Subject: AC servo motor for feed axes and turrets

We build small machine tools and need an AC servo motor with a built-in angle encoder for feed axes, turrets and tool magazines. We expect to take 20,000 a year.

It must give 2 N m at stall, 1.6 N m at 3,000 rpm (0.5 kW) and 6 N m for a moment, and run unloaded to 4,000 rpm. Unloaded, it should reach 3,000 rpm within 50 ms. Cogging may be 4% of rated torque at most. Our amplifier gives 140 V three-phase, 10 A at peak. The shaft sees 245 N across at the outer end of its taper and 78 N inward. Bearings should last 20,000 hours.

The mounting is fixed: four M8 screws on a 115 mm circle, as on flange FF115, and a pilot 95 h7, 5 mm high. The shaft ends 38 mm before the flange face, with a 1:10 taper, 11 mm at its large end and 15.5 mm long, a 3 x 5 x 13 Woodruff key and an M6 thread. Pack a loose pinion with each motor: module 1, 20 teeth, 20 degrees, profile shift +1, 16 mm wide.

Behind the flange face there is 200 mm. Around the shaft there is 115 mm square, but one side may reach 95 mm from the axis for connectors, without plugs. Mass: 4.5 kg at most.

Our cables end in an MS3106 18-10S plug and a 15-way D-sub in a sealed hood with M3 screws 55 mm apart. The encoder gets 5 V and answers serially over RS-422, with 32,768 counts a turn and an overheating alarm. Fitters must be able to change it without opening the motor.

The air reaches 40 C, with the motor on a 300 x 300 x 12 mm aluminium plate. Gearbox oil stands at the shaft, and coolant splashes the outside.

The maker will be an ordinary small-motor works, with machining, grinding, presses, welding, winding and painting. Its suppliers cover castings, forgings, extrusions, mouldings, rubber, sintered parts, springs, magnets and electronics.

**Design reasoning**

**What the shaft and the amplifier settle**

At 3,000 rpm, 1.6 N m is 503 W. The 245 N acts 39.5 mm before the middle of the front bearing. With 78.5 mm between bearings, the front one carries 245 x 118 / 78.5 = 368 N and the rear one 123 N. Peak torque and side load meet at the key seat, where the taper is 10.2 across: about 60 MPa nominal. A notch factor of 2.5 makes it 150, against some 250 MPa of fatigue strength in C45.

For 2 N m at 3.2 A, the voltage between lines at 3,000 rpm is 2 x 314 / (1.73 x 3.2) = 113 V. That leaves room under 140 V for the winding's own drop. Cold magnets are about a sixth stronger, so the voltage is then near 133 V. At 1.6 N m, 1.8 ohm a phase adds 7 V and leaves none for the inductive drop.

**A body without a frame**

The M8 heads are 13 across on a 115 circle, so they reach in to 51 mm from the axis. A 98 mm octagon clears them by 2 mm. A 5 mm aluminium frame round that stack would fit the 115 mm square, but at 108 across flats it would hit the heads. A 4 mm frame inside the 98 would leave a 90 mm stack, with the yoke cut from 7 to 3 mm and no room for tie bolts at radius 46.5.

So the laminations are the outer wall. Four M5 x 90 bolts clamp them between two brackets, and two dowels at each end centre the brackets. The stack's joints must then be sealed by bonding, liquid gasket and paint. The bonding coat also insulates each sheet, so a slotted spring pin, 5 x 65, bites all 120 and earths them to the rear bracket.

**Torque from ferrite**

The rotor is 64 across with 53 mm of magnet length. Twelve coils of 50 turns at 3.2 A load the 65 mm bore with 18.8 kA/m. With 0.5 T in the gap and a winding factor of 0.866, the shear is about 5.8 kPa, and twice the rotor's volume times that is 2.0 N m.

Ferrite of 0.44 T on the rotor's surface cannot give 0.5 T. Set as spokes, two 18 mm faces feed each 25 mm pole, a gain of 1.4 before losses. Rare-earth magnets would shrink the motor, but the room doesn't require it; I haven't compared prices. A wider, shorter rotor would also give the torque, but at equal torque its inertia grows with the square of its diameter.

Eight poles and twelve slots cog every 15 degrees. Two rows of laminations, turned 7.5 degrees from each other, largely cancel this and cost 3% of the torque. One sheet serves both rows, because the second is stacked face down. The poles bulge, so the gap is 0.5 mm at their middles and wider between them.

Hooks hold the magnets: at 4,000 rpm each 19 g block pulls with 72 N. Steel touching the shaft would leak flux, so the sheets clear it. Eight stainless rods carry their torque into two stainless end plates, pressed on a 17.05 mm seat.

**Winding in a short space**

Each coil goes round one tooth. Overlapping coils would have taller and wider end turns, and beyond about 41 mm from the axis the front bracket's ledge leaves them only 12 mm. Moulded insulators guide the end turns, polyester film lines the slots, and a T-shaped wedge closes each slot and parts its two phases. A 2.6 mm lane between coils admits the winding needle. A ring behind the rear end turns keeps the leads off the rotor and holds the splices.

**Bearings, oil and the taper**

A 6202 at the front is held both ways by shoulders, a circlip and a screwed keeper. A 6201 floats at the rear under a 50 N wave washer, so heat cannot jam the pair. With 7.8 kN of catalogue rating, the front bearing lasts (7.8 / 0.368)^3 million turns, about 50,000 hours at 3,000 rpm. The 78 N inward hardly changes this.

The FKM lip seal faces the gearbox's oil and runs on a ground land, which should be induction hardened. The keeper's screw holes are blind, so oil cannot pass the seal through them.

With the nut at 3 N m, about 2,500 N presses the pinion on its taper. At a friction of 0.12 that holds 9 N m, and the key backs it up.

**An encoder that comes off whole**

A disc on the motor shaft would save two bearings and a coupling. But stack, brackets and bearings add up to +-0.6 mm along the axis, and the optical gap is 0.2. Each motor would need setting, and a fitter could not change the encoder. So it has its own shaft in two 698 bearings, driven by a small Oldham cross with 0.6 mm of float at each end. Sprung leaves on the cross take out the backlash.

A glass disc with 1,024 lines, interpolated 32 times, gives 32,768 counts. A PTC thermistor on one coil reaches the encoder's main board through two spring probes, so no wire ties encoder to motor.

The cap's drum is cut back to its middle, so the D-sub's hood starts near the axis. The power receptacle sits on a pad on the same side.

**Making 20,000**

Both brackets and the encoder base are die cast in A380, then machined at fits, faces and screw holes. That asks for draft, even walls and cored bosses. The 2.4 million stator sheets and 2.2 million rotor sheets a year justify progressive dies. The rotor's end plates are sintered and reamed. Insulators, lead ring, LED holder, coupling and cap are moulded. The shaft is turned, then ground on its seats and taper; the pinion is hobbed, case hardened and ground. Bearings, seals, magnets, connectors, disc and fasteners are bought.

**Leads, assembly and service**

The three power leads lie in loops behind the lead ring, which lets the receptacle come 15 mm out for soldering. The earth lead has its own M4 screw and a toothed washer on a bare boss. A looped harness joins the D-sub to the main board.

The front bearing and keeper go into the front bracket, then the rotor, and the circlip through the seal's bore. The wound stator comes down over the rotor on guide studs, then rear bracket, tie bolts, seal and receptacle. The encoder, built aside, goes on last, with four M4 screws outside its cap.

**Check against the brief**

- Torque: 2 N m is estimated as reached with warm magnets; to be tested. 1.6 N m at 3,000 rpm: missed with cold magnets unless the field is weakened; warm, the inductive drop must be worked out. 6 N m within 10 A: not shown, as 3 x 3.2 = 9.6 A leaves little for saturation; a field calculation must settle turns and stack length.
- 4,000 rpm unloaded: missed on 140 V alone; to be tested with a weakened field. The winding then makes about 151 V warm and 177 V cold, so the amplifier must weaken the field. Fewer turns won't do, as 6 N m from 10 A already means 0.6 x 419 / 1.73 = 145 V. Question to the buyer, to be answered before release: can the amplifier do this, and does its DC link stand 250 V if it fails to at full speed?
- Run-up: with an estimated inertia of 0.00055 kg m2, 0.00055 x 314 / 6 = 29 ms, a little more as torque falls near the top; to be tested against 50.
- Cogging: estimated at 2%; to be tested.
- Bearing life: met by load; grease life to be tested.
- Flange, pilot, taper, connectors and pinion: met. The required shift leaves the pinion's tooth tips only 0.16 mm wide, so they may chip. A tip circle of 23.5 mm instead of 24 would leave 0.54 mm, if the buyer agrees.
- Room: met, with 173 mm behind the face, 104 mm square and 84.7 mm on the connector side.
- Mass: met at about 3.9 kg (stack 1.5, rotor 1.2, copper 0.3, the rest 0.9). My own budget of 3.54 kg is missed.
- Counts, serial link and alarm: provided; to be tested.
- Encoder exchange: met, since both brackets stay bolted. But the rear bearing's wave washer and the coupling then lie loose in the open bore, and the new encoder must learn its angle to the poles, with direct current locking the rotor. Both loose parts need a retainer, and the buyer must say whether the amplifier can lock the rotor so. The cap's screws are reached only with the encoder off.
- Heat: the winding is estimated at 110 C in 40 C air; to be tested. The thermistor trips at 150 C, above what polyester film stands for long. That is the weakest point of the insulation. Before release the thermistor, still the 150 C type in the model, must become a 130 C type, the usual rating of polyester film; it then sits only 20 C above the estimate, so the heat test must also show that it stays quiet at full load. At stall another phase can take twice the mean heat, so each needs a thermistor, in series.
- Oil and coolant: to be tested. The outside relies on paint and gasket at the stack, and on the cable's hood at the D-sub. The power receptacle's class isn't sealed; a sealed pair must be settled with the buyer.

design.py (build123d, millimetres) builds the pieces and their assembly, and ends with product, the parts list, where each made piece names the folder of its shop programs. Its other words: bodies: what moves as one, the first standing still; joins: how the copies of a body hold; joints: a tree, each at 0 in the pose drawn; flexible: thin and springy; cables: drawn only; order: each copy with the way it comes from, and how far; show: about six seconds of the product at work; stands: false if it is held, hung or bolted down; mounted: what a wall, door or bench holds; beside: lies by the product; in_place: wound, tied or threaded where it sits; yearly: how many are made in a year; spec: the ratings, loads, sizes and flows of such a product; drives: what moves each axis; tolerances: datums, sizes and fits that matter, by piece. Part 1 of 3:

FILE: design.py
"""AC servo motor, 2 N m, 0.5 kW, with optical encoder; its pinion, key, washer and nut lie before it.

Motor frame: Z runs along the shaft from the flange face toward the tip, Y is up, and the connectors face -X.
"""

import functools
import math

from build123d import *


# ---- castings and mouldings
STOCK = 0.5  # on the machined faces of die castings
DRAFT_OUT, DRAFT_IN, DRAFT_SHORT, DRAFT_PLASTIC, DRAFT_CORE = 1.2, 2, 3, 0.5, 1
LEAD_IN, ROOT = 0.5, 0.8  # chamfer at fits, radius in cast corners
CLEAR = {2.5: 2.9, 3: 3.4, 4: 4.5, 5: 5.5}  # clearance holes
PITCH = {2.5: 0.45, 3: 0.5, 4: 0.7, 5: 0.8, 6: 1}
TAP_DRILL = {2.5: 2.05, 3: 2.5, 4: 3.3, 5: 4.2}
DRILL_POINT = 118
SUNK_SCREW, SUNK_SCREW_LEN = 3, 8  # ISO 10642, for the bearing's keeper and the cap
COUNTERSINK_D = 2.24 * SUNK_SCREW

# ---- body
BODY_FLATS, BODY_CORNER = 98, 4
ROOM_FLATS = 91.5  # inside the brackets
TIE, TIE_LEN, TIE_RADIUS, TIE_ANGLE, TIE_BOSS = 5, 90, 46.5, 22.5, 7.6
TIE_GRIP, TIE_TAPPED, TIE_DRILLED, TIE_SINK_D = 8, 9.5, 11, 9
DOWEL_D, DOWEL_LEN, DOWEL_SET, DOWEL_DRILLED, DOWEL_BOSS = 4, 12, 6, 7.5, 7.2
DOWEL_HOLE, DOWEL_LEAD = 3.98, 0.3  # reamed for a press fit
DOWELS = ((48, 67.5), (49, 247.5))  # radius, angle; unlike radii let a bracket on one way only
EARTH_PIN_D, EARTH_PIN_LEN, EARTH_PIN_WALL, EARTH_PIN_AT, EARTH_PIN_BOSS = 5, 65, 0.5, (48.5, 337.5), 8  # ISO 13337; it bites every lamination and earths it to the rear bracket

# ---- front bracket; IEC 60072 flange FF115 with a 95 pilot
FLANGE, FLANGE_DIAGONAL, FLANGE_CORNER, FLANGE_T, FLANGE_EDGE = 104, 134, 5, 8, 1.2
FLANGE_PARTING, FLANGE_STEP = -4, 0.7
BOLT_CIRCLE, BOLT_HOLE = 115, 9
PILOT_D, PILOT_H = 95, 5
FRONT_LEN, NECK_BLEND = 15.5, 1.2
GROOVE_R, GROOVE_DEPTH = 5, 1.5
EYE_BOSS_D, EYE_BLEND, EYE_SPOT_D, EYE_SPOT_DEPTH = 12, 1.2, 8.5, 0.7
FRONT_ROOM_D, FRONT_WALL, FRONT_HUB_D, FRONT_RIB, FRONT_RIB_H = 82, 3.5, 41, 2.5, 4
LEAD_CORE_D, FRONT_DOWEL_DRILLED, BOSS_CORE_D, BOSS_CORE_DEPTH = 2.5, 10, 6, 7.5  # cored leads and pockets keep the bosses sound
SEAL_D, SEAL_OD, SEAL_W, SEAL_DEPTH, SEAL_LIP_D = 15, 30, 7, 7.3, 27  # DIN 3760
FRONT_BEARING, FRONT_BEARING_Z = (15, 35, 11, 21.4), -4  # 6202: bore, outside, width, inner ring
KEEPER_OD, KEEPER_ID, KEEPER_T, KEEPER_NIP = 54, 29, 3, 0.2  # the bearing stands proud of the hub, even when 0.12 narrow
KEEPER_RADIUS, KEEPER_BOSS, KEEPER_TAPPED, KEEPER_DRILLED = 21.5, 8, 5.7, 6.6  # blind holes, so that no oil passes the seal by

# ---- stator
SHEET, STATOR_SHEETS = 0.5, 120  # the stack is gauged under the press to 60 +-0.25, with a sheet more or less
STATOR_BORE, SLOTS, TOOTH, SLOT_TOP, SLOT_FLOOR, SLOT_MOUTH, SLOT_CORNER = 65, 12, 7, 34, 41, 3, 0.5
SHEET_DOWEL_HOLE, SHEET_DOWEL_SLOT, SHEET_ROD_HOLE = 4.05, 0.3, 4.1  # the laminations slip over dowels and rods; the second dowel's hole is longer, toward the first
LINER_T, LINER_PLAY, LINER_CUFF, LINER_MOUTH = 0.23, 0.02, 2.5, 3.6  # its lips fold under the tooth tips, and varnish fills the play
LINING = LINER_T + LINER_PLAY
WEDGE_T, WEDGE_W, WEDGE_WEB, WEDGE_H, WEDGE_OVERHANG = 0.5, 10, 0.8, 7.6, 3  # it laps each lip by 3.2, and its web parts the phases
COIL_INNER, COIL_GAP, COIL_CORNER, COIL_BEND = 35, 2.6, 0.6, 1  # the gap is the winding needle's lane; 50 turns of 0.63 wire a tooth fill 54% of the rest
INSULATOR_WALL, INSULATOR_H, INSULATOR_FENCE, INSULATOR_SETBACK, CROWN_CORE_D, CROWN_CORE_DEPTH = 1.1, 11, 14, 0.15, 3.8, 2.2  # wall and fences stand 1.8 over the end turns
LEAD_RING_OD, LEAD_RING_ID, LEAD_RING_T, LEAD_RING_SKIRT, LEAD_RING_PLAY, LEAD_RING_KEY, WIRE_HOLE = 83.6, 40, 1.2, 2, 0.3, 2.6, 3.5
SPLICE_D, SPLICE_LEN, CRIMP_D, CRIMP_LEN, SPLICE_RADIUS, CRADLE_LEN, CRADLE_H, WIRE_HOLE_AT = 3.4, 12, 2.6, 7, 37.5, 8, 3, 14
SPLICES = {"U": (105, -1), "V": (150, -1), "W": (270, 1), "star": (7.5, -1)}  # angle, and the way round in which its mouth faces
THERMISTOR, THERMISTOR_TOOTH, THERMISTOR_AT, THERMISTOR_HOLE_AT = (3, 5, 1.8), 2, 37, 68  # on the end turns of one coil

# ---- rear bracket
REAR_LEN, REAR_LAND_D, REAR_LAND_H, REAR_EDGE = 31.5, 95, 0.5, 0.8
PAD_AT, PAD_W, PAD_LEN, PAD_CORNER, PAD_TOP, PAD_BLEND = 17, 34, 33, 3, 62, 1.5  # the die parts at the pad's middle
LAND_W, LAND_LEN, LAND_H, LAND_ANGLE = 13, 3, 0.2, 135  # what the trim die leaves of an overflow
PAD_WELL_D, PAD_WELL_DEPTH, PAD_WAY, PAD_TAPPED, PAD_DRILLED = 26.2, 11, (23, 16), 6.8, 8  # the solder cups stay 3 clear of the casting
REAR_WEB, REAR_HUB_D, REAR_HUB_AT, REAR_RIB, REAR_RIB_H = 3, 38, 6.5, 2.5, 4
SINK_BOSS, SINK_BOSS_H, BASE_BOSS, BASE_BOSS_H, BASE_TAPPED, BASE_DRILLED = 12, 9.5, 9, 6.5, 6.1, 7.2  # the encoder's screws lie outside its O-ring, so their holes are blind
EARTH_SCREW, EARTH_AT, EARTH_BOSS, EARTH_BOSS_H, EARTH_TAPPED, EARTH_DRILLED, EARTH_TURN = 4, (29, 225), 8, 9, 8.2, 9.4, 345
LUG_W, LUG_T, LUG_REACH, LUG_TUBE, LUG_BARREL = 8, 1.6, 14, 4.2, 7  # ring terminal of the earth lead
TOOTHED_WASHER = (4.3, 8, 0.5, 14)  # DIN 6798 A: inside, outside, thickness, teeth
TERMINAL_AT, TERMINAL_D, TERMINAL_LEN, TERMINAL_FLANGE, TERMINAL_HOLE, TERMINAL_RING = (25, 315), 7, 4, (8.4, 0.8), 7.1, (9, 1.5)  # where the encoder's probes meet the thermistor
TERMINAL_PADS, TERMINAL_PAD_T, TERMINAL_TAG = (2.2, 3.2, 7), 0.3, (1, 3)  # a dot and a ring, so that it fits any way round
REAR_BEARING, REAR_BEARING_Z = (12, 32, 10, 18.4), -83  # 6201
REAR_WAVE = (31.6, 26.4, 0.4, 1.6)  # outside, inside, sheet, working height; 3.0 when free

# ---- shaft; taper 1:10 with a seat for a Woodruff key ISO 3912 3 x 5 x 13
TIP_Z, TIP_THREAD, TIP_RELIEF_D, TIP_RELIEF_W = 38, 6, 4.6, 2
TAPER_END_Z, TAPER_LEN, TAPER_D, TAPER = 30, 15.5, 11, 0.1
KEY_W, KEY_H, KEY_D, KEY_SEAT_DEPTH, KEY_Z = 3, 5, 13, 3.8, 22.5
KEY_SEAT_W, KEYWAY_W = KEY_W - 0.02, KEY_W + 0.04  # P9 holds the key in the shaft, and D10 lets the pinion slide over it
KEY_ANGLE = 192
LAND_END_Z, LAND_NOSE_D, LAND_NOSE_LEN, NECK_FILLET = 10.5, 13, 2.5, 1
CLIP_15 = (14.3, 1.1, 1, 3.6, 2.2, 1.7, 3.4, 3.3)  # DIN 471: groove, its width, thickness, lug, back, hole, lug width, gap
CLIP_PLAY = 0.05  # the ring enters its groove beside a bearing of full width
COLLAR_D, CORE_SEAT_D, CORE_FIT, REAR_SHOULDER_D, BEARING_FIT = 20.5, 17, 0.05, 16, 0.005  # the bearing seats are drawn at the middle of k5, and the core's at that of x6, which still grips the stainless plates when hot
RELIEF_W, RELIEF_DEPTH, CENTRE_D = 1.1, 0.2, 2.4  # run-outs and centres for grinding
TAIL_D, TAIL_Z, DRIVE_SLOT, DRIVE_SLOT_DEPTH, DRIVE_SLOT_LEAD, TAIL_CENTRE_D = 11.6, -97.5, 3.5, 4.2, 0.6, 6  # the centre is wider than the slot

# ---- rotor, of the spoke type, in two rows
POLES, ROTOR_SHEETS, ROTOR_D, ROTOR_FLATS, ROTOR_HOLE, CORE_Z = 8, 108, 64, 62.4, 23.7, -19
STAGGER = 7.5  # between the rows: half a period of the cogging, which it brings to 2% of the rated torque
MAGNET_H, MAGNET_T, MAGNET_LEN, MAGNET_FOOT, MAGNET_PLAY, MAGNET_EDGE, HOOK_GAP, PUNCH_CORNER = 18, 8, 26.5, 12.5, 0.1, 0.4, 6, 0.3  # 0.5 shorter than its row
POLE_NECK, POLE_NECK_TOP = 0.6, 14  # each pole hangs on a neck that saturates, so that little flux leaks inward
ROD_D, ROD_LEN, ROD_RADIUS, LIGHTENING_D, LIGHTENING_RADIUS = 4, 60, 25, 4, 19.5
PLATE_D, PLATE_T, PLATE_HUB_D, PLATE_HUB_LEN, PLATE_BLEND, PLATE_SIZING = 58, 2.5, 22, 9, 0.8, 0.15
BALANCE_HOLE, BALANCE_RADIUS = 9, 22.5  # pockets for putty, each worth 8 g mm

# ---- encoder
BASE_D, BASE_T, BASE_EDGE, EAR_D, EAR_BLEND, EAR_RADIUS, BASE_SCREW = 88, 3, 1.2, 13, 8, 41.5, 4
SPIGOT_PLAY, SPIGOT_ID, SPIGOT_FLOOR, SPIGOT_RING, SPIGOT_RING_AT = 0.03, 26, 4, (29, 1.5), 4
RING_GROOVE_W, RING_SQUEEZED, RING_LEAD = 2.15, 1.15, 1  # for a cord of 1.5
BASE_PILOT_D, BASE_PILOT_ID, BASE_PILOT_H, BASE_HUB_D, BASE_LIP_D, BASE_LIP_T = 60.8, 57.2, 2.5, 24, 16, 1.5
ENCODER_BEARING, ENCODER_WAVE = (8, 19, 6, 11.5), (18.6, 15.3, 0.25, 1)  # 698; the washer is 1.9 high when free
BEARING_SPACER, BORE_CLIP, BORE_CLIP_EDGE = (8, 14, 1), (20, 1.1, 1, 4.1, 2.2, 2, 5), 1.5  # DIN 988; DIN 472: groove, its width, thickness, lug, back, hole, gap
POST_H, DETECTOR_SHIM = 11.5, (3, 6, 0.5)  # DIN 988, chosen from 0.1 to 0.9 to set the disc's gap
POST_D, POST_RADIUS, POST_TAPPED, POST_DRILLED, SMALL_SCREW = 5.2, 23.3, 6, 7.2, 2.5
TRACK_ANGLE, DETECTOR_SPREAD, HOLDER_POSTS = 180, 32, (0, 112, 256)  # uneven, so that holder and board fit one way
CROSS_LEN, CROSS_H, CROSS_FLOAT, CROSS_PLAY, CROSS_LEAD = 16.2, 4.5, 0.6, 0.2, 0.45  # the float, at each end, takes the +-0.6 of stack, brackets, shafts and bearings
CROSS_LEAF, CROSS_SLIT, CROSS_RIB_D, CROSS_RIB_AT, CROSS_GRIP = 0.8, 1, 2, 3.1, 0.1  # the slots bend each leaf by the grip, about 5 N
STUB_SHOULDER_D, STUB_FLANGE_D, STUB_FLANGE_T, STUB_PILOT_LEN, STUB_NOSE_D, STUB_FIT, STUB_RELIEF_W, GLUE_GAP = 11, 15, 1.5, 2, 7.9, 0.004, 0.8, 0.04
DISC_D, DISC_BORE, DISC_T, DISC_GAP, DISC_PLAY, TRACK_RADIUS = 39, 10, 1, 0.2, 0.3, 17  # the play lets the track be centred
BOARD_T, ARRAY, ARRAY_H, MASK_T = 1.6, 5, 0.9, 0.5
DETECTOR_INNER, DETECTOR_OUTER, DETECTOR_SPAN, BOARD_HOLE, BOARD_CORNER = 13, 26.3, 84, 2.7, 1
MAIN_D, NOTCH_W, NOTCH_AT = 56, 8, 23.5
HOLDER_D, HOLDER_WALL, HOLDER_H, HOLDER_SKIRT, COLUMN_D = 56.4, 1.6, 13.5, 7.5, 5.8
RETAINER_W, RETAINER_LEN, RETAINER_H, WINDOW_W = 10, 8.6, 7.5, 6.6
LED_D, LED_LEN, LED_LENS, LED_RIM_D, LED_RIM_T, LED_LEAD, LED_PITCH, LED_HOLE, LED_GAP = 4.7, 6.5, (4.3, 1.2), 5.4, 0.4, 0.45, 2.54, 0.7, 1  # TO-46, with a collimating lens
PROBE_D, PROBE_BARREL, PROBE_TIP_D, PROBE_TAIL_D, PROBE_PITCH, PROBE_HOLE, PROBE_WAY, PROBE_GUIDE = 1.36, 19, 1, 0.8, 2.54, 1, 5.5, (4.4, 6.4, 5)
ZIF, ZIF_DETECTOR_AT, ZIF_MAIN_AT, FLAT_WAYS, FLAT_PITCH = (8.1, 5.6, 2), -18, -9.5, 10, 0.5  # sockets for the flat cable
HEADER, HEADER_AT, HEADER_PITCH, PLUG_BACK, PLUG_GRIP = (13.25, 4.05, 4.25), (2, 17), 1.25, 2.5, 0.04  # JST GH, eight ways

# ---- encoder cap
CAP_D, CAP_WALL, CAP_DRUM, CAP_LEN, CAP_EDGE, CAP_BLEND, CAP_FLAT = 65.5, 2.2, 35, 63, 1, 0.6, -1
FOOT, FOOT_DIAGONAL, FOOT_T, FOOT_CORNER = 70, 88, 4, 1
CAP_BOSS_D, CAP_BOSS_H, CAP_BOSS_AT, INSERT_THREAD = 8, 9.5, (39.7, 129), SUNK_SCREW
RIB_T, RIB_H, RIB_TOE, RIB_SPREAD = 2, 15, 6, 17.5
POCKET_AT, POCKET_W, POCKET_LEN, POCKET_FLOOR, POCKET_WALL = 51, 17.5, 43, 12.7, 1.8
COVER_INSERT_D, COVER_INSERT_LEN, COVER_INSERT_PITCH = 5.5, 5, 55
COVER_INSERT_HOLE, COVER_INSERT_RIM = 5.1, 0.6  # the hole is 0.4 under the knurl, and a recess for the plain rim leads the insert in
INSERT_D, INSERT_LEN, INSERT_ROOM, INSERT_WALL = 4, 4, 1, 1.6
CAP_RING, CAP_RING_SEAT_D = (61, 1.5), 65.2
DSUB_CUTOUT, JACK_POST_WAY, JACK_NUT, CORING_D, CORING_DEPTH = (28.8, 11.4), 3.2, (5.5, 2.4), 4, 7.5  # the standard cut-out for shell A

# ---- connectors: MS3102 shell 18, and D-subminiature shell A
RECEPTACLE, RECEPTACLE_T, RECEPTACLE_CORNER, RECEPTACLE_PITCH = 35, 3.2, 4, 27
BARREL_D, BARREL_THREAD_END, BARREL_NOSE_D, BARREL_END, BARREL_BORE, BARREL_DEPTH = 28.6, 18, 26.5, 22, 23.8, 15  # 1-1/8-18 UNEF
BARREL_KEY, BACK_D, BACK_LEN, GASKET_T, GASKET_SQUEEZE = (1.5, 2), 25, 7, 0.8, 0.1
PIN_D, PIN_PITCH, PIN_TIP, CUP_D, CUP_LEN = 2.4, 6.4, 20, 3.6, 5
SLEEVE_T, SLEEVE_LAP, LEAD_D = 0.4, 4, 2  # shrunk over each live cup and its lead
DSUB_FLANGE, DSUB_FIXING, DSUB_MOUTH, DSUB_SHELL_T, DSUB_SHELL_H = (39.2, 12.5, 0.8), 33.3, (25.3, 8.4), 0.45, 5.9
DSUB_PIN_D, DSUB_PITCH, DSUB_ROWS, DSUB_BACK, DSUB_CUP = 1, 2.74, 2.84, (27.5, 10.7, 4), 3
JACK_POST_D, JACK_POST_H, JACK_POST_STUD, JACK_POST_HOLE = 4.7, 5.5, 6, 2.6
LABEL, LABEL_Z, STICKER_D, STICKER_Z = (48, 32, 0.2), -72, 12, -39

# ---- what goes on the taper, and where it lies: x, y, turn
PINION_MODULE, PINION_TEETH, PINION_SHIFT, PINION_W, PRESSURE_ANGLE, KEYWAY_TO, PINION_EDGE = 1, 20, 1, 16, 20, 7, 0.6
NUT_FLATS, NUT_H, SPRING_WASHER = 10, 5.2, {6: (6.1, 11.8, 1.6), 4: (4.1, 7.6, 0.9)}
KEY_LIES, NUT_LIES, WASHER_LIES, PINION_LIES = (-121.5, -97, -25), (-99.5, -96.5, -12), (-77, -99, -55), (-46.5, -101, 168)

# ---- stations along the shaft, worked out
AXIS_HEIGHT = FLANGE / 2
STACK_LEN = STATOR_SHEETS * SHEET
STACK_Z = -FRONT_LEN
REAR_Z = STACK_Z - STACK_LEN
BASE_Z = REAR_Z - REAR_LEN
CAP_Z = BASE_Z - BASE_T
SEAL_Z = PILOT_H - SEAL_DEPTH
KEEPER_Z = FRONT_BEARING_Z - FRONT_BEARING[2]
TIE_SEAT_Z = STACK_Z + TIE_GRIP - TIE_LEN
ROTOR_LEN = ROTOR_SHEETS * SHEET
ROW_LEN = ROTOR_LEN / 2
CORE_LEN = ROTOR_LEN + 2 * PLATE_T
SPIGOT_LEN = REAR_BEARING_Z - REAR_BEARING[2] - REAR_WAVE[3] - BASE_Z
CROSS_Z = TAIL_Z + DRIVE_SLOT_DEPTH - CROSS_FLOAT - CROSS_H
STUB_Z = 2 * CROSS_Z - TAIL_Z
BORE_CLIP_Z = BASE_Z + SPIGOT_FLOOR - BORE_CLIP_EDGE
ENCODER_BEARING_Z = BORE_CLIP_Z - BORE_CLIP[2] - ENCODER_WAVE[3]
LIP_Z = ENCODER_BEARING_Z - 2 * ENCODER_BEARING[2] - BEARING_SPACER[2]
POST_Z = BASE_Z - POST_H
DETECTOR_Z = POST_Z - DETECTOR_SHIM[2]
DISC_Z = DETECTOR_Z - BOARD_T - ARRAY_H - MASK_T - DISC_GAP
LED_Z = DISC_Z - DISC_T - LED_GAP - LED_LEN
MAIN_Z = POST_Z - HOLDER_H
EARTH_Z = BASE_Z + REAR_WEB + EARTH_BOSS_H
LUG_Z = EARTH_Z + TOOTHED_WASHER[2]
TERMINAL_Z = BASE_Z + RING_SQUEEZED
CROWN_H = LINER_CUFF + COIL_BEND
LEAD_RING_Z = REAR_Z - INSULATOR_H
SPLICE_Z = LEAD_RING_Z - LEAD_RING_T - SPLICE_D / 2
HALF_SLOT = 180 / SLOTS
TEETH = [TIE_ANGLE + 2 * HALF_SLOT * k for k in range(SLOTS)]  # a tooth stands under each tie bolt
DETECTOR_POSTS = (TRACK_ANGLE - DETECTOR_SPREAD, TRACK_ANGLE + DETECTOR_SPREAD)

UP = (Align.CENTER, Align.CENTER, Align.MIN)
DOWN = (Align.CENTER, Align.CENTER, Align.MAX)


def tan(degrees):
    return math.tan(math.radians(degrees))


def polar(radius, degrees):
    return radius * math.cos(math.radians(degrees)), radius * math.sin(math.radians(degrees))


def turned(point, degrees):
    c, s = polar(1, degrees)
    return point[0] * c - point[1] * s, point[0] * s + point[1] * c


def ring_of(radius, count, start=0):
    return [polar(radius, start + 360 * k / count) for k in range(count)]


def level(z):
    return Plane.XY.offset(z)


TIES = ring_of(TIE_RADIUS, 4, TIE_ANGLE)
DOWEL_SPOTS = [polar(*d) for d in DOWELS]
BOLTS = ring_of(BOLT_CIRCLE / 2, 4, 45)
KEEPER_SPOTS = ring_of(KEEPER_RADIUS, 3, 90)
EARS = ring_of(EAR_RADIUS, 4)
CAP_BOSSES = ring_of(CAP_BOSS_AT[0], 4, CAP_BOSS_AT[1])
RODS = ring_of(ROD_RADIUS, POLES, 180 / POLES)
SHEET_RODS = ring_of(ROD_RADIUS, POLES, 180 / POLES + STAGGER / 2)
BALANCE_SPOTS = ring_of(BALANCE_RADIUS, POLES)
EARTH_PIN_SPOT, TERMINAL_SPOT = polar(*EARTH_PIN_AT), polar(*TERMINAL_AT)
PROBE_MIDDLE, *PROBE_SPOTS = [turned((TERMINAL_AT[0], k * PROBE_PITCH), TERMINAL_AT[1]) for k in (0.5, 0, 1)]
WIRE_HOLES = {name: angle - sense * WIRE_HOLE_AT for name, (angle, sense) in SPLICES.items()}
POSTS = [polar(POST_RADIUS, a) for a in (*DETECTOR_POSTS, *HOLDER_POSTS)]
RECEPTACLE_SPOTS = ring_of(RECEPTACLE_PITCH / math.sqrt(2), 4, 45)
POWER_PINS = ring_of(PIN_PITCH / math.sqrt(2), 4, 45)
DSUB_PINS = [((k - 3.5) * DSUB_PITCH, DSUB_ROWS / 2) for k in range(8)] + [((k - 3) * DSUB_PITCH, -DSUB_ROWS / 2) for k in range(7)]


def side_plane(x, z):
    """A connector's plane: its own z points out of the motor's -X side, its own y to the rear."""
    return Plane((x, 0, z), x_dir=(0, 1, 0), z_dir=(-1, 0, 0))


def octagon_corners(flats, diagonal):
    a = flats / 2
    b = diagonal / math.sqrt(2) - a
    return [turned(p, 90 * k) for k in range(4) for p in ((a, b), (b, a))]


def octagon(flats, diagonal, corner):
    with BuildSketch() as outline:
        Polygon(*octagon_corners(flats, diagonal), align=None)
        fillet(outline.vertices(), corner)
    return outline.sketch


def half_section(points):
    """A section through the axis, from (radius, z) corners."""
    with BuildSketch(Plane.XZ) as section:
        with BuildLine():
            Polyline(*points, close=True)
        make_face()
    return section.sketch


def hole_section(d, depth, chamfer=0.0, point=True):
    """A drilled hole from z = 0 down, with its lead-in and the drill's point."""
    tip = d / 2 / tan(DRILL_POINT / 2) if point else 0
    mouth = [(d / 2 + chamfer, 0), (d / 2, -chamfer)] if chamfer else [(d / 2, 0)]
    return [(0, 0), *mouth, (d / 2, -depth), (0, -depth - tip)]


@functools.cache
def drilled(d, depth, chamfer=0.0, point=True):
    with BuildPart() as hole:
        revolve(half_section(hole_section(d, depth, chamfer, point)), Axis.Z)
    return hole.part


@functools.cache
def tapped(d, thread_depth, drill_depth):
    with BuildPart() as hole:
        add(drilled(TAP_DRILL[d], drill_depth))
        Cylinder(d / 2, thread_depth, align=DOWN)
    return hole.part


@functools.cache
def pin(d, length, draft):
    """A drafted boss or core pin: d across at z = 0, widening over length (up if positive)."""
    wide = d / 2 + abs(length) * tan(draft)
    with BuildPart() as cone:
        revolve(half_section([(0, 0), (d / 2, 0), (wide, length), (0, length)]), Axis.Z)
    return cone.part


@functools.cache
def boss(d, length, draft=DRAFT_SHORT + 1):
    """A pin whose foot runs out into the floor with a radius."""
    wide, way = d / 2 + abs(length) * tan(draft), math.copysign(1, length)
    with BuildPart() as post:
        with BuildSketch(Plane.XZ) as section:
            with BuildLine():
                Polyline((0, 0), (d / 2, 0), (wide, length), (wide + 2 * ROOT, length), (wide + 2 * ROOT, length + way * ROOT), (0, length + way * ROOT), close=True)
            make_face()
            fillet(section.vertices().sort_by_distance((wide, length, 0))[0], ROOT)
        revolve(axis=Axis.Z)
    return post.part


def bracket_mouth(earth_pin=False):
    """The inside of a bracket where it meets the stack, with a boss at each tie bolt and dowel."""
    with BuildSketch() as mouth:
        Polygon(*octagon_corners(ROOM_FLATS, ROOM_FLATS), align=None)
        with Locations(TIES):
            Circle(TIE_BOSS / 2, mode=Mode.SUBTRACT)
        with Locations(DOWEL_SPOTS):
            Circle(DOWEL_BOSS / 2, mode=Mode.SUBTRACT)
        if earth_pin:
            with Locations(EARTH_PIN_SPOT):
                Circle(EARTH_PIN_BOSS / 2, mode=Mode.SUBTRACT)
        fillet(mouth.vertices(), 2)
    return mouth.sketch


def edges_at(part, z):
    return part.edges().filter_by(lambda edge: all(abs((edge @ t).Z - z) < 0.001 for t in (0, 0.5, 1)))


# ======================================================================== front bracket


def front_room():
    """The room for the end turns, round the bearing's hub with its three screw bosses and six ribs."""
    floor, ledge, back, hub_end = PILOT_H - FRONT_WALL, -FRONT_WALL, STACK_Z - STOCK, KEEPER_Z + KEEPER_NIP - STOCK
    with BuildPart() as room:
        with BuildSketch(level(back)):
            add(bracket_mouth())
        extrude(amount=ledge - back, taper=DRAFT_IN)
        fillet(edges_at(room, ledge), ROOT)
        with Locations((0, 0, floor)):
            add(pin(FRONT_ROOM_D, ledge - floor, DRAFT_SHORT + 1))
        with BuildSketch(level(floor)) as hub:
            grown = (floor - hub_end) * tan(DRAFT_IN)
            Circle(FRONT_HUB_D / 2 + grown)
            with Locations(KEEPER_SPOTS):
                Circle(KEEPER_BOSS / 2 + grown)
            fillet(hub.vertices().filter_by(lambda v: abs(v.Y) > 1), 1.5)
        extrude(amount=hub_end - floor, taper=DRAFT_IN, mode=Mode.SUBTRACT)
        fillet(edges_at(room, floor), ROOT)
        with BuildSketch(level(floor)):
            with PolarLocations((FRONT_ROOM_D + FRONT_HUB_D) / 4, 6):
                Rectangle((FRONT_ROOM_D - FRONT_HUB_D) / 2 + 2, FRONT_RIB)
        extrude(amount=-FRONT_RIB_H, taper=DRAFT_SHORT + 1, mode=Mode.SUBTRACT)
    return room.part


@functools.cache
def front_casting():
    back, hub_end = STACK_Z - STOCK, KEEPER_Z + KEEPER_NIP - STOCK
    with BuildPart() as eye_boss:  # a spare boss for a lifting eye, drafted to both sides of the parting
        top, foot = -FLANGE / 2 - 0.1, -BODY_FLATS / 2 + FLANGE_T * tan(DRAFT_OUT + 0.5)
        with Locations(side_plane(top, -FLANGE_T)):
            add(boss(EYE_BOSS_D, top - foot, 0))
        fillet(eye_boss.edges().sort_by(Axis.X)[0], EYE_BLEND)
        with BuildSketch(Plane.XZ):
            crest = -FLANGE / 2
            Polygon((crest, FLANGE_PARTING), (crest + FRONT_LEN * tan(DRAFT_IN), FLANGE_PARTING - FRONT_LEN), (0, 0), (crest + FRONT_LEN * tan(DRAFT_IN), FLANGE_PARTING + FRONT_LEN), align=None)
        extrude(amount=EYE_BOSS_D, both=True, mode=Mode.INTERSECT)
    with BuildPart() as rim:
        with BuildSketch(level(FLANGE_PARTING)):
            add(octagon(FLANGE - 2 * FLANGE_STEP, FLANGE_DIAGONAL - 2 * FLANGE_STEP, FLANGE_CORNER - FLANGE_STEP))
        extrude(amount=STOCK - FLANGE_PARTING, taper=DRAFT_SHORT)
        fillet(edges_at(rim, STOCK), FLANGE_EDGE + STOCK)
    with BuildPart() as body:
        with BuildSketch(level(FLANGE_PARTING)):
            add(octagon(FLANGE, FLANGE_DIAGONAL, FLANGE_CORNER))
        extrude(amount=-FLANGE_T - FLANGE_PARTING, taper=DRAFT_IN)
        fillet(body.edges().group_by(Axis.Z)[0], FLANGE_EDGE)
        # neck, with a groove for each mounting screw's key
        with BuildSketch(level(-FLANGE_T)) as neck:
            add(octagon(BODY_FLATS, BODY_FLATS, BODY_CORNER))
            with Locations(ring_of(BODY_FLATS / 2 - GROOVE_DEPTH + GROOVE_R, 4, 45)):
                Circle(GROOVE_R, mode=Mode.SUBTRACT)
            fillet(neck.vertices().filter_by(lambda v: abs(abs(v.X) - abs(v.Y)) < 2 * GROOVE_R), NECK_BLEND)
        extrude(amount=back + FLANGE_T, taper=DRAFT_OUT + 0.5)
        root = body.faces().filter_by(Plane.XY).filter_by_position(Axis.Z, -FLANGE_T - 0.01, -FLANGE_T + 0.01)[0]
        fillet(root.inner_wires()[0].edges(), NECK_BLEND)
        add(eye_boss.part)
        # front half of the rim, and the pilot
        add(rim.part)
        with Locations((0, 0, PILOT_H + STOCK)):
            add(boss(PILOT_D + 2 * STOCK, -PILOT_H, DRAFT_SHORT))
        add(front_room(), mode=Mode.SUBTRACT)
        # cored holes
        with Locations((0, 0, FRONT_BEARING_Z - STOCK)):
            add(pin(FRONT_BEARING[1] - 4 * STOCK, hub_end - FRONT_BEARING_Z, DRAFT_SHORT), mode=Mode.SUBTRACT)
        with Locations((0, 0, SEAL_Z + STOCK)):
            add(pin(SEAL_OD - 4 * STOCK, SEAL_DEPTH, DRAFT_SHORT + 1), mode=Mode.SUBTRACT)
        with Locations((0, 0, FRONT_BEARING_Z - STOCK)):
            add(pin(SEAL_LIP_D - 3 * STOCK, SEAL_Z - FRONT_BEARING_Z + 2 * STOCK, 2 * DRAFT_SHORT), mode=Mode.SUBTRACT)
        for spots, depth in ((TIES, TIE_DRILLED), (DOWEL_SPOTS, FRONT_DOWEL_DRILLED)):
            with Locations([(*p, STACK_Z + depth) for p in spots]):
                add(pin(LEAD_CORE_D, -depth - STOCK, DRAFT_SHORT), mode=Mode.SUBTRACT)
        with Locations([(*p, PILOT_H - BOSS_CORE_DEPTH) for p in KEEPER_SPOTS]):
            add(pin(BOSS_CORE_D, BOSS_CORE_DEPTH + STOCK, DRAFT_SHORT + 1), mode=Mode.SUBTRACT)
        with Locations([(*p, FLANGE_PARTING) for p in BOLTS]):
            for way in (1, -1):
                add(pin(BOLT_HOLE - 3 * STOCK, way * (STOCK - FLANGE_PARTING), DRAFT_SHORT + 2), mode=Mode.SUBTRACT)
    return body.part


def make_front_bracket():
    far, hub_end = FLANGE_DIAGONAL, KEEPER_Z + KEEPER_NIP
    seal, seat = SEAL_OD / 2, FRONT_BEARING[1] / 2
    with BuildPart() as bracket:
        add(front_casting())
        # flange face, pilot, seal bore, bearing seat, hub end and stack face
        revolve(half_section([(far, 0), (PILOT_D / 2, 0), (PILOT_D / 2, PILOT_H - LEAD_IN), (PILOT_D / 2 - LEAD_IN, PILOT_H), (seal + LEAD_IN, PILOT_H), (seal, PILOT_H - LEAD_IN),
                              (seal, SEAL_Z), (SEAL_LIP_D / 2, SEAL_Z), (SEAL_LIP_D / 2, FRONT_BEARING_Z), (seat, FRONT_BEARING_Z), (seat, hub_end + LEAD_IN), (seat + LEAD_IN, hub_end),
                              (STATOR_BORE / 2, hub_end), (STATOR_BORE / 2, STACK_Z), (far, STACK_Z), (far, -far), (0, -far), (0, far), (far, far)]), Axis.Z, mode=Mode.SUBTRACT)
        with Locations(BOLTS):
            Cylinder(BOLT_HOLE / 2, FLANGE_T + 1, align=DOWN, mode=Mode.SUBTRACT)
        with Locations([Location((*p, hub_end), (180, 0, 0)) for p in KEEPER_SPOTS]):
            add(tapped(SUNK_SCREW, KEEPER_TAPPED, KEEPER_DRILLED), mode=Mode.SUBTRACT)
        with Locations([Location((*p, STACK_Z), (180, 0, 0)) for p in TIES]):
            add(tapped(TIE, TIE_TAPPED, TIE_DRILLED), mode=Mode.SUBTRACT)
        with Locations([Location((*p, STACK_Z), (180, 0, 0)) for p in DOWEL_SPOTS]):
            add(drilled(DOWEL_HOLE, FRONT_DOWEL_DRILLED, DOWEL_LEAD), mode=Mode.SUBTRACT)
        with Locations(side_plane(-FLANGE / 2, -FLANGE_T)):
            add(drilled(EYE_SPOT_D, EYE_SPOT_DEPTH), mode=Mode.SUBTRACT)
    return bracket.part


def make_bearing_keeper():
    """z = 0 on the bearing's outer ring; its screws take 0.4 N m."""
    with BuildPart() as keeper:
        with BuildSketch():
            Circle(KEEPER_OD / 2)
            Circle(KEEPER_ID / 2, mode=Mode.SUBTRACT)
        extrude(amount=KEEPER_T)
        with Locations([(*p, KEEPER_T) for p in KEEPER_SPOTS]):
            CounterSinkHole(CLEAR[SUNK_SCREW] / 2, COUNTERSINK_D / 2, counter_sink_angle=90)
    return keeper.part


# ======================================================================== stator


def slot_corners(mouth=SLOT_MOUTH):
    """A slot about +X, as (x, y, corner radius): mouth, flat top, a flank along each tooth and a floor square to each."""
    flank = SLOT_TOP * tan(HALF_SLOT) - TOOTH / 2 / math.cos(math.radians(HALF_SLOT))
    half = [(STATOR_BORE / 2 - 2, mouth / 2, PUNCH_CORNER), (SLOT_TOP, mouth / 2, PUNCH_CORNER), (SLOT_TOP, flank, SLOT_CORNER), (*turned((SLOT_FLOOR, -TOOTH / 2), HALF_SLOT), SLOT_CORNER)]
    return [(x, -y, r) for x, y, r in half] + [(SLOT_FLOOR / math.cos(math.radians(HALF_SLOT)), 0, SLOT_CORNER)] + half[::-1]


def punch_outline(corners):
    with BuildSketch() as outline:
        Polygon(*[c[:2] for c in corners], align=None)
        for x, y, radius in corners:
            fillet(outline.vertices().sort_by_distance((x, y, 0))[0], radius)
    return outline.sketch


def make_stator_lamination():
    with BuildPart() as sheet:
        with BuildSketch():
            add(octagon(BODY_FLATS, BODY_FLATS, BODY_CORNER))
            Circle(STATOR_BORE / 2, mode=Mode.SUBTRACT)
            with PolarLocations(0, SLOTS, TEETH[0] + HALF_SLOT):
                add(punch_outline(slot_corners()), mode=Mode.SUBTRACT)
            with Locations(TIES):
                Circle(CLEAR[TIE] / 2, mode=Mode.SUBTRACT)
            with Locations(DOWEL_SPOTS[0]):
                Circle(SHEET_DOWEL_HOLE / 2, mode=Mode.SUBTRACT)
            with Locations(DOWEL_SPOTS[1]):
                SlotCenterToCenter(SHEET_DOWEL_SLOT, SHEET_DOWEL_HOLE, rotation=DOWELS[1][1], mode=Mode.SUBTRACT)
            with Locations(EARTH_PIN_SPOT):
                Circle(EARTH_PIN_D / 2, mode=Mode.SUBTRACT)
        extrude(amount=SHEET)
    return sheet.part


def liner_corners(inset):
    """The liner's run in a slot about +X, inset from the iron: lip, flank and floor, and back."""
    top, across = SLOT_TOP + inset, math.cos(math.radians(HALF_SLOT))
    half = [(top, LINER_MOUTH / 2), (top, top * tan(HALF_SLOT) - (TOOTH / 2 + inset) / across), turned((SLOT_FLOOR - inset, -TOOTH / 2 - inset), HALF_SLOT)]
    return [(x, -y) for x, y in half] + [((SLOT_FLOOR - inset) / across, 0)] + half[::-1]


def make_slot_liner():
    with BuildPart() as liner:
        with BuildSketch():
            with BuildLine():
                FilletPolyline(*liner_corners(LINER_PLAY), radius=SLOT_CORNER - LINER_PLAY)
                FilletPolyline(*liner_corners(LINING), radius=SLOT_CORNER - LINING)
                for end in (0, -1):
                    Line(liner_corners(LINER_PLAY)[end], liner_corners(LINING)[end])
            make_face()
        extrude(amount=STACK_LEN / 2 + LINER_CUFF, both=True)
    return liner.part


def wedge_corners():
    half = [(0, WEDGE_W / 2), (WEDGE_T, WEDGE_W / 2), (WEDGE_T, WEDGE_WEB / 2), (WEDGE_H, WEDGE_WEB / 2)]
    return [(x, -y) for x, y in half] + half[::-1]


def make_slot_wedge():
    """A T section: its head lies on the liner's lips, and its web stands in the needle's lane."""
    with BuildPart() as wedge:
        with BuildSketch():
            Polygon(*wedge_corners(), align=None)
        extrude(amount=STACK_LEN / 2 + WEDGE_OVERHANG, both=True)
    return wedge.part


def make_end_insulator():
    """It lies on the stack's end, tooth on tooth: a crown for each coil between an outer wall and an inner fence."""
    foot = STATOR_BORE / 2 + INSULATOR_SETBACK
    with BuildPart() as tooth:
        with BuildSketch():
            back = lambda v: ((SLOT_TOP - INSULATOR_SETBACK - abs(v) * math.sin(math.radians(HALF_SLOT))) / math.cos(math.radians(HALF_SLOT)), v)
            Polygon((0, -INSULATOR_FENCE / 2), back(-INSULATOR_FENCE / 2), back(-TOOTH / 2), back(TOOTH / 2), back(INSULATOR_FENCE / 2), (0, INSULATOR_FENCE / 2), align=None)
            Circle(foot, mode=Mode.SUBTRACT)
        extrude(amount=INSULATOR_H, taper=DRAFT_CORE)
        with BuildSketch(Plane.YZ.offset(foot + 1)) as crown:
            Rectangle(TOOTH, CROWN_H, align=(Align.CENTER, Align.MIN))
            fillet(crown.vertices().group_by(Axis.Y)[-1], COIL_BEND)
        extrude(amount=SLOT_FLOOR + INSULATOR_WALL / 2 - foot - 1)
        with Locations(((foot + SLOT_FLOOR + INSULATOR_WALL) / 2, 0, CROWN_CORE_DEPTH)):  # the crown is cored from below
            add(pin(CROWN_CORE_D, -CROWN_CORE_DEPTH, 4 * DRAFT_SHORT), mode=Mode.SUBTRACT)
    with BuildPart() as insulator:
        with BuildSketch():
            RegularPolygon(SLOT_FLOOR + INSULATOR_WALL, SLOTS, major_radius=False, rotation=HALF_SLOT)
        extrude(amount=INSULATOR_H, taper=DRAFT_PLASTIC)
        with BuildSketch(level(INSULATOR_H)):
            RegularPolygon(SLOT_FLOOR + INSULATOR_H * tan(DRAFT_PLASTIC), SLOTS, major_radius=False, rotation=HALF_SLOT)
        extrude(amount=-INSULATOR_H, taper=DRAFT_PLASTIC, mode=Mode.SUBTRACT)
        with PolarLocations(0, SLOTS):
            add(tooth.part)
    return insulator.part


def coil_side(u):
    return u * tan(HALF_SLOT) - COIL_GAP / 2


def coil_section(crest):
    """One side of the bundle; crest is where its outermost layer begins."""
    inner, outer = TOOTH / 2 + LINING, SLOT_FLOOR - LINING
    with BuildSketch() as side:
        Polygon((COIL_INNER, inner), (outer, inner), (outer, coil_side(outer)), (crest, coil_side(crest)), align=None)
        fillet(side.vertices(), COIL_CORNER)
    return side.sketch


def make_coil():
    """The bundle of turns on the tooth along +X; in the slots it fills out against the wedges, and at each end it lies flat on the crown."""
    straight, flat = STACK_LEN / 2 + LINER_CUFF, TOOTH / 2 + LINING - COIL_BEND
    across, along = polar(1, HALF_SLOT)
    with BuildPart() as coil:
        extrude(coil_section((SLOT_TOP + LINING + WEDGE_T + along * COIL_GAP / 2) * across), amount=STACK_LEN / 2)
        extrude(Pos(0, 0, STACK_LEN / 2) * coil_section(COIL_INNER), amount=LINER_CUFF, dir=(0, 0, 1))
        revolve(Pos(0, 0, straight) * coil_section(COIL_INNER), Axis((0, flat, straight), (1, 0, 0)), 90)
        extrude(Pos(0, 0, straight - flat) * Rot(90, 0, 0) * coil_section(COIL_INNER), amount=flat, dir=(0, 1, 0))
        mirror(about=Plane.XZ)
        mirror(about=Plane.XY)
    return coil.part


def coil_top(radius):
    """Z of the rear end turns."""
    return REAR_Z - CROWN_H - coil_side(radius) + TOOTH / 2 + LINING


def make_lead_ring():
    """z = 0 on the rear insulator. It covers end turns and rotor, so that no lead can reach them, and has a cradle for each splice."""
    skirt = STATOR_BORE / 2 + INSULATOR_SETBACK + INSULATOR_H * tan(DRAFT_CORE) - LEAD_RING_PLAY / 2
    with BuildPart() as ring:
        with BuildSketch(level(-LEAD_RING_T)):
            Circle(LEAD_RING_OD / 2)
            Circle(LEAD_RING_ID / 2, mode=Mode.SUBTRACT)
            with Locations([polar(SPLICE_RADIUS, a) for a in (*WIRE_HOLES.values(), THERMISTOR_HOLE_AT)]):
                Circle(WIRE_HOLE / 2, mode=Mode.SUBTRACT)
        extrude(amount=LEAD_RING_T)
        # a skirt centres it in the fences, and a key between two of them clocks it
        with BuildSketch():
            Circle(skirt - LEAD_RING_SKIRT * tan(DRAFT_CORE))
            Circle(skirt - LEAD_RING_T, mode=Mode.SUBTRACT)
            with PolarLocations(skirt, 1, TEETH[SLOTS // 2] + HALF_SLOT):
                Rectangle(2 * LEAD_RING_T - 0.4, LEAD_RING_KEY)
        extrude(amount=LEAD_RING_SKIRT)
        with BuildSketch(level(-LEAD_RING_T)):
            with Locations([Rot(0, 0, angle) * Pos(SPLICE_RADIUS, 0) for angle, _ in SPLICES.values()]):
                with GridLocations(SPLICE_D + LEAD_RING_T, 0, 2, 1):
                    Rectangle(LEAD_RING_T, CRADLE_LEN)
        extrude(amount=-CRADLE_H, taper=DRAFT_PLASTIC)
    return ring.part


# ======================================================================== rear bracket; z = 0 on the stack


def pad_core():
    """What the slide forms in the pad: a well for the receptacle's back, and the leads' way."""
    with BuildPart() as core:
        with Locations(side_plane(PAD_WELL_DEPTH - PAD_TOP, -PAD_AT)):
            add(pin(PAD_WELL_D, PAD_WELL_DEPTH + STOCK, DRAFT_SHORT))
        fillet(core.edges().sort_by(Axis.X)[-1], ROOT)
        with BuildSketch(side_plane(1 - ROOM_FLATS / 2, -PAD_AT)):
            SlotOverall(*PAD_WAY)
        extrude(amount=PAD_TOP - PAD_WELL_DEPTH - ROOM_FLATS / 2 + 1, taper=-DRAFT_SHORT)
    return core.part


@functools.cache
def rear_room():
    """The room inside, with the bosses, hub and ribs that stand in it."""
    floor = REAR_WEB - REAR_LEN
    with BuildPart() as room:
        with BuildSketch(level(STOCK)):
            add(bracket_mouth(earth_pin=True))
        extrude(amount=floor - STOCK, taper=DRAFT_IN)
        with Locations((0, 0, -REAR_HUB_AT)):
            add(pin(REAR_HUB_D, floor + REAR_HUB_AT, DRAFT_IN), mode=Mode.SUBTRACT)
        with Locations((*polar(*EARTH_AT), floor + EARTH_BOSS_H + STOCK)):
            add(pin(EARTH_BOSS, -EARTH_BOSS_H - STOCK, DRAFT_SHORT + 1), mode=Mode.SUBTRACT)
        fillet(edges_at(room, floor), ROOT)
        for spots, d, high in ((TIES, SINK_BOSS, SINK_BOSS_H), (EARS, BASE_BOSS, BASE_BOSS_H)):
            with Locations([(*p, floor + high) for p in spots]):
                add(boss(d, -high), mode=Mode.SUBTRACT)
        with BuildSketch(level(floor)):
            with PolarLocations((EAR_RADIUS + REAR_HUB_D / 2) / 2, 4):
                Rectangle(EAR_RADIUS - REAR_HUB_D / 2 + 1, REAR_RIB)
        extrude(amount=REAR_RIB_H, taper=DRAFT_SHORT + 1, mode=Mode.SUBTRACT)
    return room.part

@functools.cache
def rear_casting():
    back = REAR_LAND_H - REAR_LEN
    with BuildPart() as body:
        for end in (STOCK, back):
            with BuildSketch(level(-PAD_AT)):
                add(octagon(BODY_FLATS, BODY_FLATS, BODY_CORNER))
            extrude(amount=end + PAD_AT, taper=DRAFT_OUT)
        fillet(body.edges().group_by(Axis.Z)[0], REAR_EDGE)
        with Locations((0, 0, -REAR_LEN - STOCK)):
            add(pin(REAR_LAND_D, REAR_LAND_H + STOCK, 2 * DRAFT_SHORT))
        with BuildSketch(level(-PAD_AT)):
            with PolarLocations(BODY_FLATS / 2 + LAND_H, 1, LAND_ANGLE):
                Rectangle(LAND_LEN, LAND_W, align=(Align.MAX, Align.CENTER))
        extrude(amount=LAND_LEN, taper=DRAFT_SHORT)
        # receptacle pad; its rear end hangs over the encoder's base
        narrow = PAD_W / 2 - PAD_LEN / 2 * tan(DRAFT_OUT)
        with BuildSketch(side_plane(-PAD_TOP - STOCK, -PAD_AT)) as pad:
            Polygon((PAD_W / 2, 0), (narrow, PAD_LEN / 2), (-narrow, PAD_LEN / 2), (-PAD_W / 2, 0), (-narrow, -PAD_LEN / 2), (narrow, -PAD_LEN / 2), align=None)
            fillet(pad.vertices().filter_by(lambda v: abs(v.Y) > 1), PAD_CORNER)
        extrude(amount=BODY_FLATS / 2 - PAD_TOP - STOCK)
        with BuildSketch(side_plane(-BODY_FLATS / 2, -PAD_AT)):  # short of the overhang, its foot runs on into the drafted flat
            add(pad.sketch_local)
            with Locations((0, -back - PAD_AT)):
                Rectangle(2 * PAD_W, PAD_LEN, align=(Align.CENTER, Align.MIN), mode=Mode.SUBTRACT)
        extrude(amount=-PAD_BLEND)
        for end in (PAD_CORNER - PAD_AT + PAD_LEN / 2 - 2 * PAD_CORNER, back + REAR_EDGE):  # its root flares into the flat
            with BuildSketch(level(-PAD_AT)) as root:
                with Locations((-BODY_FLATS / 2 + 1, 0)):
                    Rectangle(2 * (PAD_BLEND + 1), PAD_W + 2 * PAD_BLEND)
                with Locations([(-BODY_FLATS / 2 - PAD_BLEND, way * (PAD_W / 2 + PAD_BLEND)) for way in (1, -1)]):
                    Circle(PAD_BLEND, mode=Mode.SUBTRACT)
            extrude(amount=end + PAD_AT, taper=DRAFT_OUT)
        add(rear_room(), mode=Mode.SUBTRACT)
        add(pad_core(), mode=Mode.SUBTRACT)
        # cored holes
        with Locations((0, 0, -PAD_AT)):
            for end in (-REAR_HUB_AT, -REAR_LEN - STOCK):
                add(pin(REAR_BEARING[1] - 4 * STOCK, end + PAD_AT, DRAFT_IN), mode=Mode.SUBTRACT)
        with Locations([(*p, TIE_SEAT_Z - REAR_Z - STOCK) for p in TIES]):
            add(pin(TIE_SINK_D - 3 * STOCK, BASE_Z - TIE_SEAT_Z, DRAFT_SHORT), mode=Mode.SUBTRACT)
    return body.part


def make_rear_bracket():
    seat = REAR_BEARING[1] / 2
    with BuildPart() as bracket:
        add(rear_casting())
        # stack face, the land for the encoder and the pad's top
        Box(2 * BODY_FLATS, 2 * BODY_FLATS, 1, align=UP, mode=Mode.SUBTRACT)
        with Locations((0, 0, -REAR_LEN)):
            Cylinder(REAR_LAND_D / 2 + STOCK, 1, align=DOWN, mode=Mode.SUBTRACT)
        with Locations(side_plane(-PAD_TOP, -PAD_AT)):
            Box(2 * PAD_W, 2 * PAD_W, 1, align=UP, mode=Mode.SUBTRACT)
            with Locations(RECEPTACLE_SPOTS):
                add(tapped(SMALL_SCREW, PAD_TAPPED, PAD_DRILLED), mode=Mode.SUBTRACT)
        # one bore takes the bearing, its wave washer and the encoder's spigot
        revolve(half_section([(0, -REAR_HUB_AT), (seat + LEAD_IN, -REAR_HUB_AT), (seat, -REAR_HUB_AT - LEAD_IN), (seat, RING_LEAD - REAR_LEN), (seat + RING_LEAD * tan(30), -REAR_LEN), (0, -REAR_LEN)]), Axis.Z, mode=Mode.SUBTRACT)
        with Locations([Location((*p, -REAR_LEN), (180, 0, 0)) for p in TIES]):
            CounterBoreHole(CLEAR[TIE] / 2, TIE_SINK_D / 2, TIE_SEAT_Z - BASE_Z)
        with Locations([Location((*p, -REAR_LEN), (180, 0, 0)) for p in EARS]):
            add(tapped(BASE_SCREW, BASE_TAPPED, BASE_DRILLED), mode=Mode.SUBTRACT)
        with Locations(DOWEL_SPOTS):
            add(drilled(DOWEL_HOLE, DOWEL_DRILLED, DOWEL_LEAD), mode=Mode.SUBTRACT)
        with Locations(EARTH_PIN_SPOT):
            add(drilled(EARTH_PIN_D, DOWEL_DRILLED, DOWEL_LEAD), mode=Mode.SUBTRACT)
        with Locations((*polar(*EARTH_AT), EARTH_Z - REAR_Z)):  # the earth boss is faced, and stays bare
            Cylinder(EARTH_BOSS / 2 + STOCK, 2 * STOCK, align=UP, mode=Mode.SUBTRACT)
            add(tapped(EARTH_SCREW, EARTH_TAPPED, EARTH_DRILLED), mode=Mode.SUBTRACT)
        with Locations(Location((*TERMINAL_SPOT, -REAR_LEN), (180, 0, 0))):  # seat of the thermistor's terminal and its O-ring
            CounterBoreHole(TERMINAL_HOLE / 2, TERMINAL_RING[0] / 2 + TERMINAL_RING[1], RING_SQUEEZED, REAR_WEB + 1)
    return bracket.part


# ======================================================================== rotor


CLIP_Z = FRONT_BEARING_Z + CLIP_15[2] + CLIP_PLAY
FRONT_SEAT_D, CORE_D, REAR_SEAT_D = FRONT_BEARING[0] + BEARING_FIT, CORE_SEAT_D + CORE_FIT, REAR_BEARING[0] + BEARING_FIT
SHAFT_GROOVES = {"thread relief": (TIP_RELIEF_D, TAPER_END_Z, TIP_RELIEF_W), "circlip groove": (CLIP_15[0], CLIP_Z - CLIP_15[1], CLIP_15[1]), "front run-out": (FRONT_BEARING[0] - 2 * RELIEF_DEPTH, KEEPER_Z, RELIEF_W),
                 "core run-out": (CORE_SEAT_D - 2 * RELIEF_DEPTH, CORE_Z - RELIEF_W, RELIEF_W), "rear run-out": (REAR_BEARING[0] - 2 * RELIEF_DEPTH, REAR_BEARING_Z - RELIEF_W, RELIEF_W)}  # diameter, rear flank, width


def shaft_front(stock=0.0):
    """(radius, z) from the tip to the collar, with stock on what is ground."""
    tip, small, neck, land, seat = TIP_THREAD / 2, (TAPER_D - TAPER * TAPER_LEN) / 2 + stock, TAPER_D / 2 + stock, SEAL_D / 2 + stock, FRONT_SEAT_D / 2 + stock
    return [(tip - 0.7, TIP_Z), (tip, TIP_Z - 0.7), (tip, TAPER_END_Z), (small - 0.3, TAPER_END_Z), (small + 0.3 * TAPER / 2, TAPER_END_Z - 0.3), (neck, TAPER_END_Z - TAPER_LEN), (neck, LAND_END_Z + NECK_FILLET),
            (LAND_NOSE_D / 2, LAND_END_Z), (land, LAND_END_Z - LAND_NOSE_LEN), (land, CLIP_Z), (seat, CLIP_Z - CLIP_15[1]), (seat, KEEPER_Z), (COLLAR_D / 2, KEEPER_Z)]


def shaft_rear(stock=0.0):
    """The same from the tail."""
    tail, seat, shoulder, core = TAIL_D / 2, REAR_SEAT_D / 2 + stock, REAR_SHOULDER_D / 2, CORE_D / 2 + stock
    seat_end, core_end = REAR_BEARING_Z - REAR_BEARING[2], CORE_Z - CORE_LEN
    return [(tail - LEAD_IN, TAIL_Z), (tail, TAIL_Z + LEAD_IN), (tail, seat_end - 1), (seat, seat_end), (seat, REAR_BEARING_Z), (shoulder, REAR_BEARING_Z), (shoulder, core_end - 2), (core, core_end), (core, CORE_Z), (COLLAR_D / 2, CORE_Z)]


def groove_section(d, z, width):
    return half_section([(d / 2, z), (d, z), (d, z + width), (d / 2, z + width)])


CENTRE_DEPTH, TAIL_CENTRE_DEPTH = CENTRE_D / 2 / tan(30), TAIL_CENTRE_D / 2 / tan(30)
KEY_CENTRE = (TAPER_D - TAPER * (KEY_Z - TAPER_END_Z + TAPER_LEN)) / 2 - KEY_SEAT_DEPTH + KEY_D / 2


def make_shaft():
    with BuildPart() as shaft:
        revolve(half_section([(0, TIP_Z - CENTRE_DEPTH), (CENTRE_D / 2, TIP_Z), *shaft_front(), *shaft_rear()[::-1], (TAIL_CENTRE_D / 2, TAIL_Z), (0, TAIL_Z + TAIL_CENTRE_DEPTH)]), Axis.Z)
        for groove in SHAFT_GROOVES.values():
            revolve(groove_section(*groove), Axis.Z, mode=Mode.SUBTRACT)
        with BuildSketch(Plane.XZ):
            with Locations((KEY_CENTRE, KEY_Z)):
                Circle(KEY_D / 2)
        extrude(amount=KEY_SEAT_W / 2, both=True, mode=Mode.SUBTRACT)
        with Locations((0, 0, TAIL_Z)):  # it drives the encoder's cross
            Box(2 * TAIL_D, DRIVE_SLOT, DRIVE_SLOT_DEPTH, align=UP, mode=Mode.SUBTRACT)
    return shaft.part


POLE_RADIUS = (ROTOR_FLATS / 2 - ROTOR_D / 2 * math.cos(math.pi / POLES)) / (1 - math.cos(math.pi / POLES))  # the bulge that makes the flux a sine


def magnet_slot_corners():
    """A magnet's slot about +X, as (x, y, corner radius): it widens to the poles' necks at its foot, and narrows to their hooks."""
    foot, head, side = MAGNET_FOOT - MAGNET_PLAY, MAGNET_FOOT + MAGNET_H + MAGNET_PLAY, MAGNET_T / 2 + MAGNET_PLAY
    neck = [(x, x * tan(180 / POLES) - POLE_NECK / 2 / math.cos(math.pi / POLES)) for x in (foot, POLE_NECK_TOP)]
    half = [*neck, (POLE_NECK_TOP, side), (head, side), (head, HOOK_GAP / 2), (ROTOR_D / 2 + 0.5, HOOK_GAP / 2)]
    return [(x, -y, PUNCH_CORNER) for x, y in half] + [(x, y, PUNCH_CORNER) for x, y in half[::-1]]


def make_rotor_lamination():
    """The rods lie half the stagger off the poles' middles, and the second row is stacked face down. Necks and a ring under the magnets keep the pole pieces in one sheet"""
    with BuildPart() as sheet:
        with BuildSketch():
            add(octagon(ROTOR_FLATS, ROTOR_FLATS, POLE_RADIUS))
            Circle(ROTOR_HOLE / 2, mode=Mode.SUBTRACT)
            with PolarLocations(0, POLES):
                add(punch_outline(magnet_slot_corners()), mode=Mode.SUBTRACT)
            with Locations(SHEET_RODS):
                Circle(SHEET_ROD_HOLE / 2, mode=Mode.SUBTRACT)
            with PolarLocations(LIGHTENING_RADIUS, POLES, 180 / POLES):
                Circle(LIGHTENING_D / 2, mode=Mode.SUBTRACT)
        extrude(amount=SHEET)
    return sheet.part


def end_plate_blank(stock):
    """With stock in the holes that are reamed after sintering."""
    bore, hub, rim = CORE_SEAT_D / 2, PLATE_HUB_D / 2, PLATE_D / 2
    with BuildPart() as plate:
        revolve(half_section([(bore + LEAD_IN, 0), (rim, 0), (rim, PLATE_T), (hub, PLATE_T), (hub, PLATE_HUB_LEN), (bore + LEAD_IN, PLATE_HUB_LEN), (bore, PLATE_HUB_LEN - LEAD_IN),
                              (bore - stock, PLATE_HUB_LEN - LEAD_IN), (bore - stock, LEAD_IN), (bore, LEAD_IN)]), Axis.Z)
        fillet(edges_at(plate, PLATE_T).sort_by(SortBy.RADIUS)[0], PLATE_BLEND)
        with Locations(RODS):
            Hole(DOWEL_HOLE / 2 - stock)
        with Locations(BALANCE_SPOTS):
            Hole(BALANCE_HOLE / 2)
    return plate.part


def make_rotor_end_plate():
    with BuildPart() as plate:
        add(end_plate_blank(PLATE_SIZING))
        Hole(CORE_SEAT_D / 2)
        with Locations(RODS):
            Hole(DOWEL_HOLE / 2)
    return plate.part


def make_magnet():
    with BuildPart() as magnet:
        Box(MAGNET_H, MAGNET_T, MAGNET_LEN, align=(Align.MIN, Align.CENTER, Align.CENTER))
        chamfer(magnet.edges().filter_by(Axis.Z), MAGNET_EDGE)
    return magnet.part
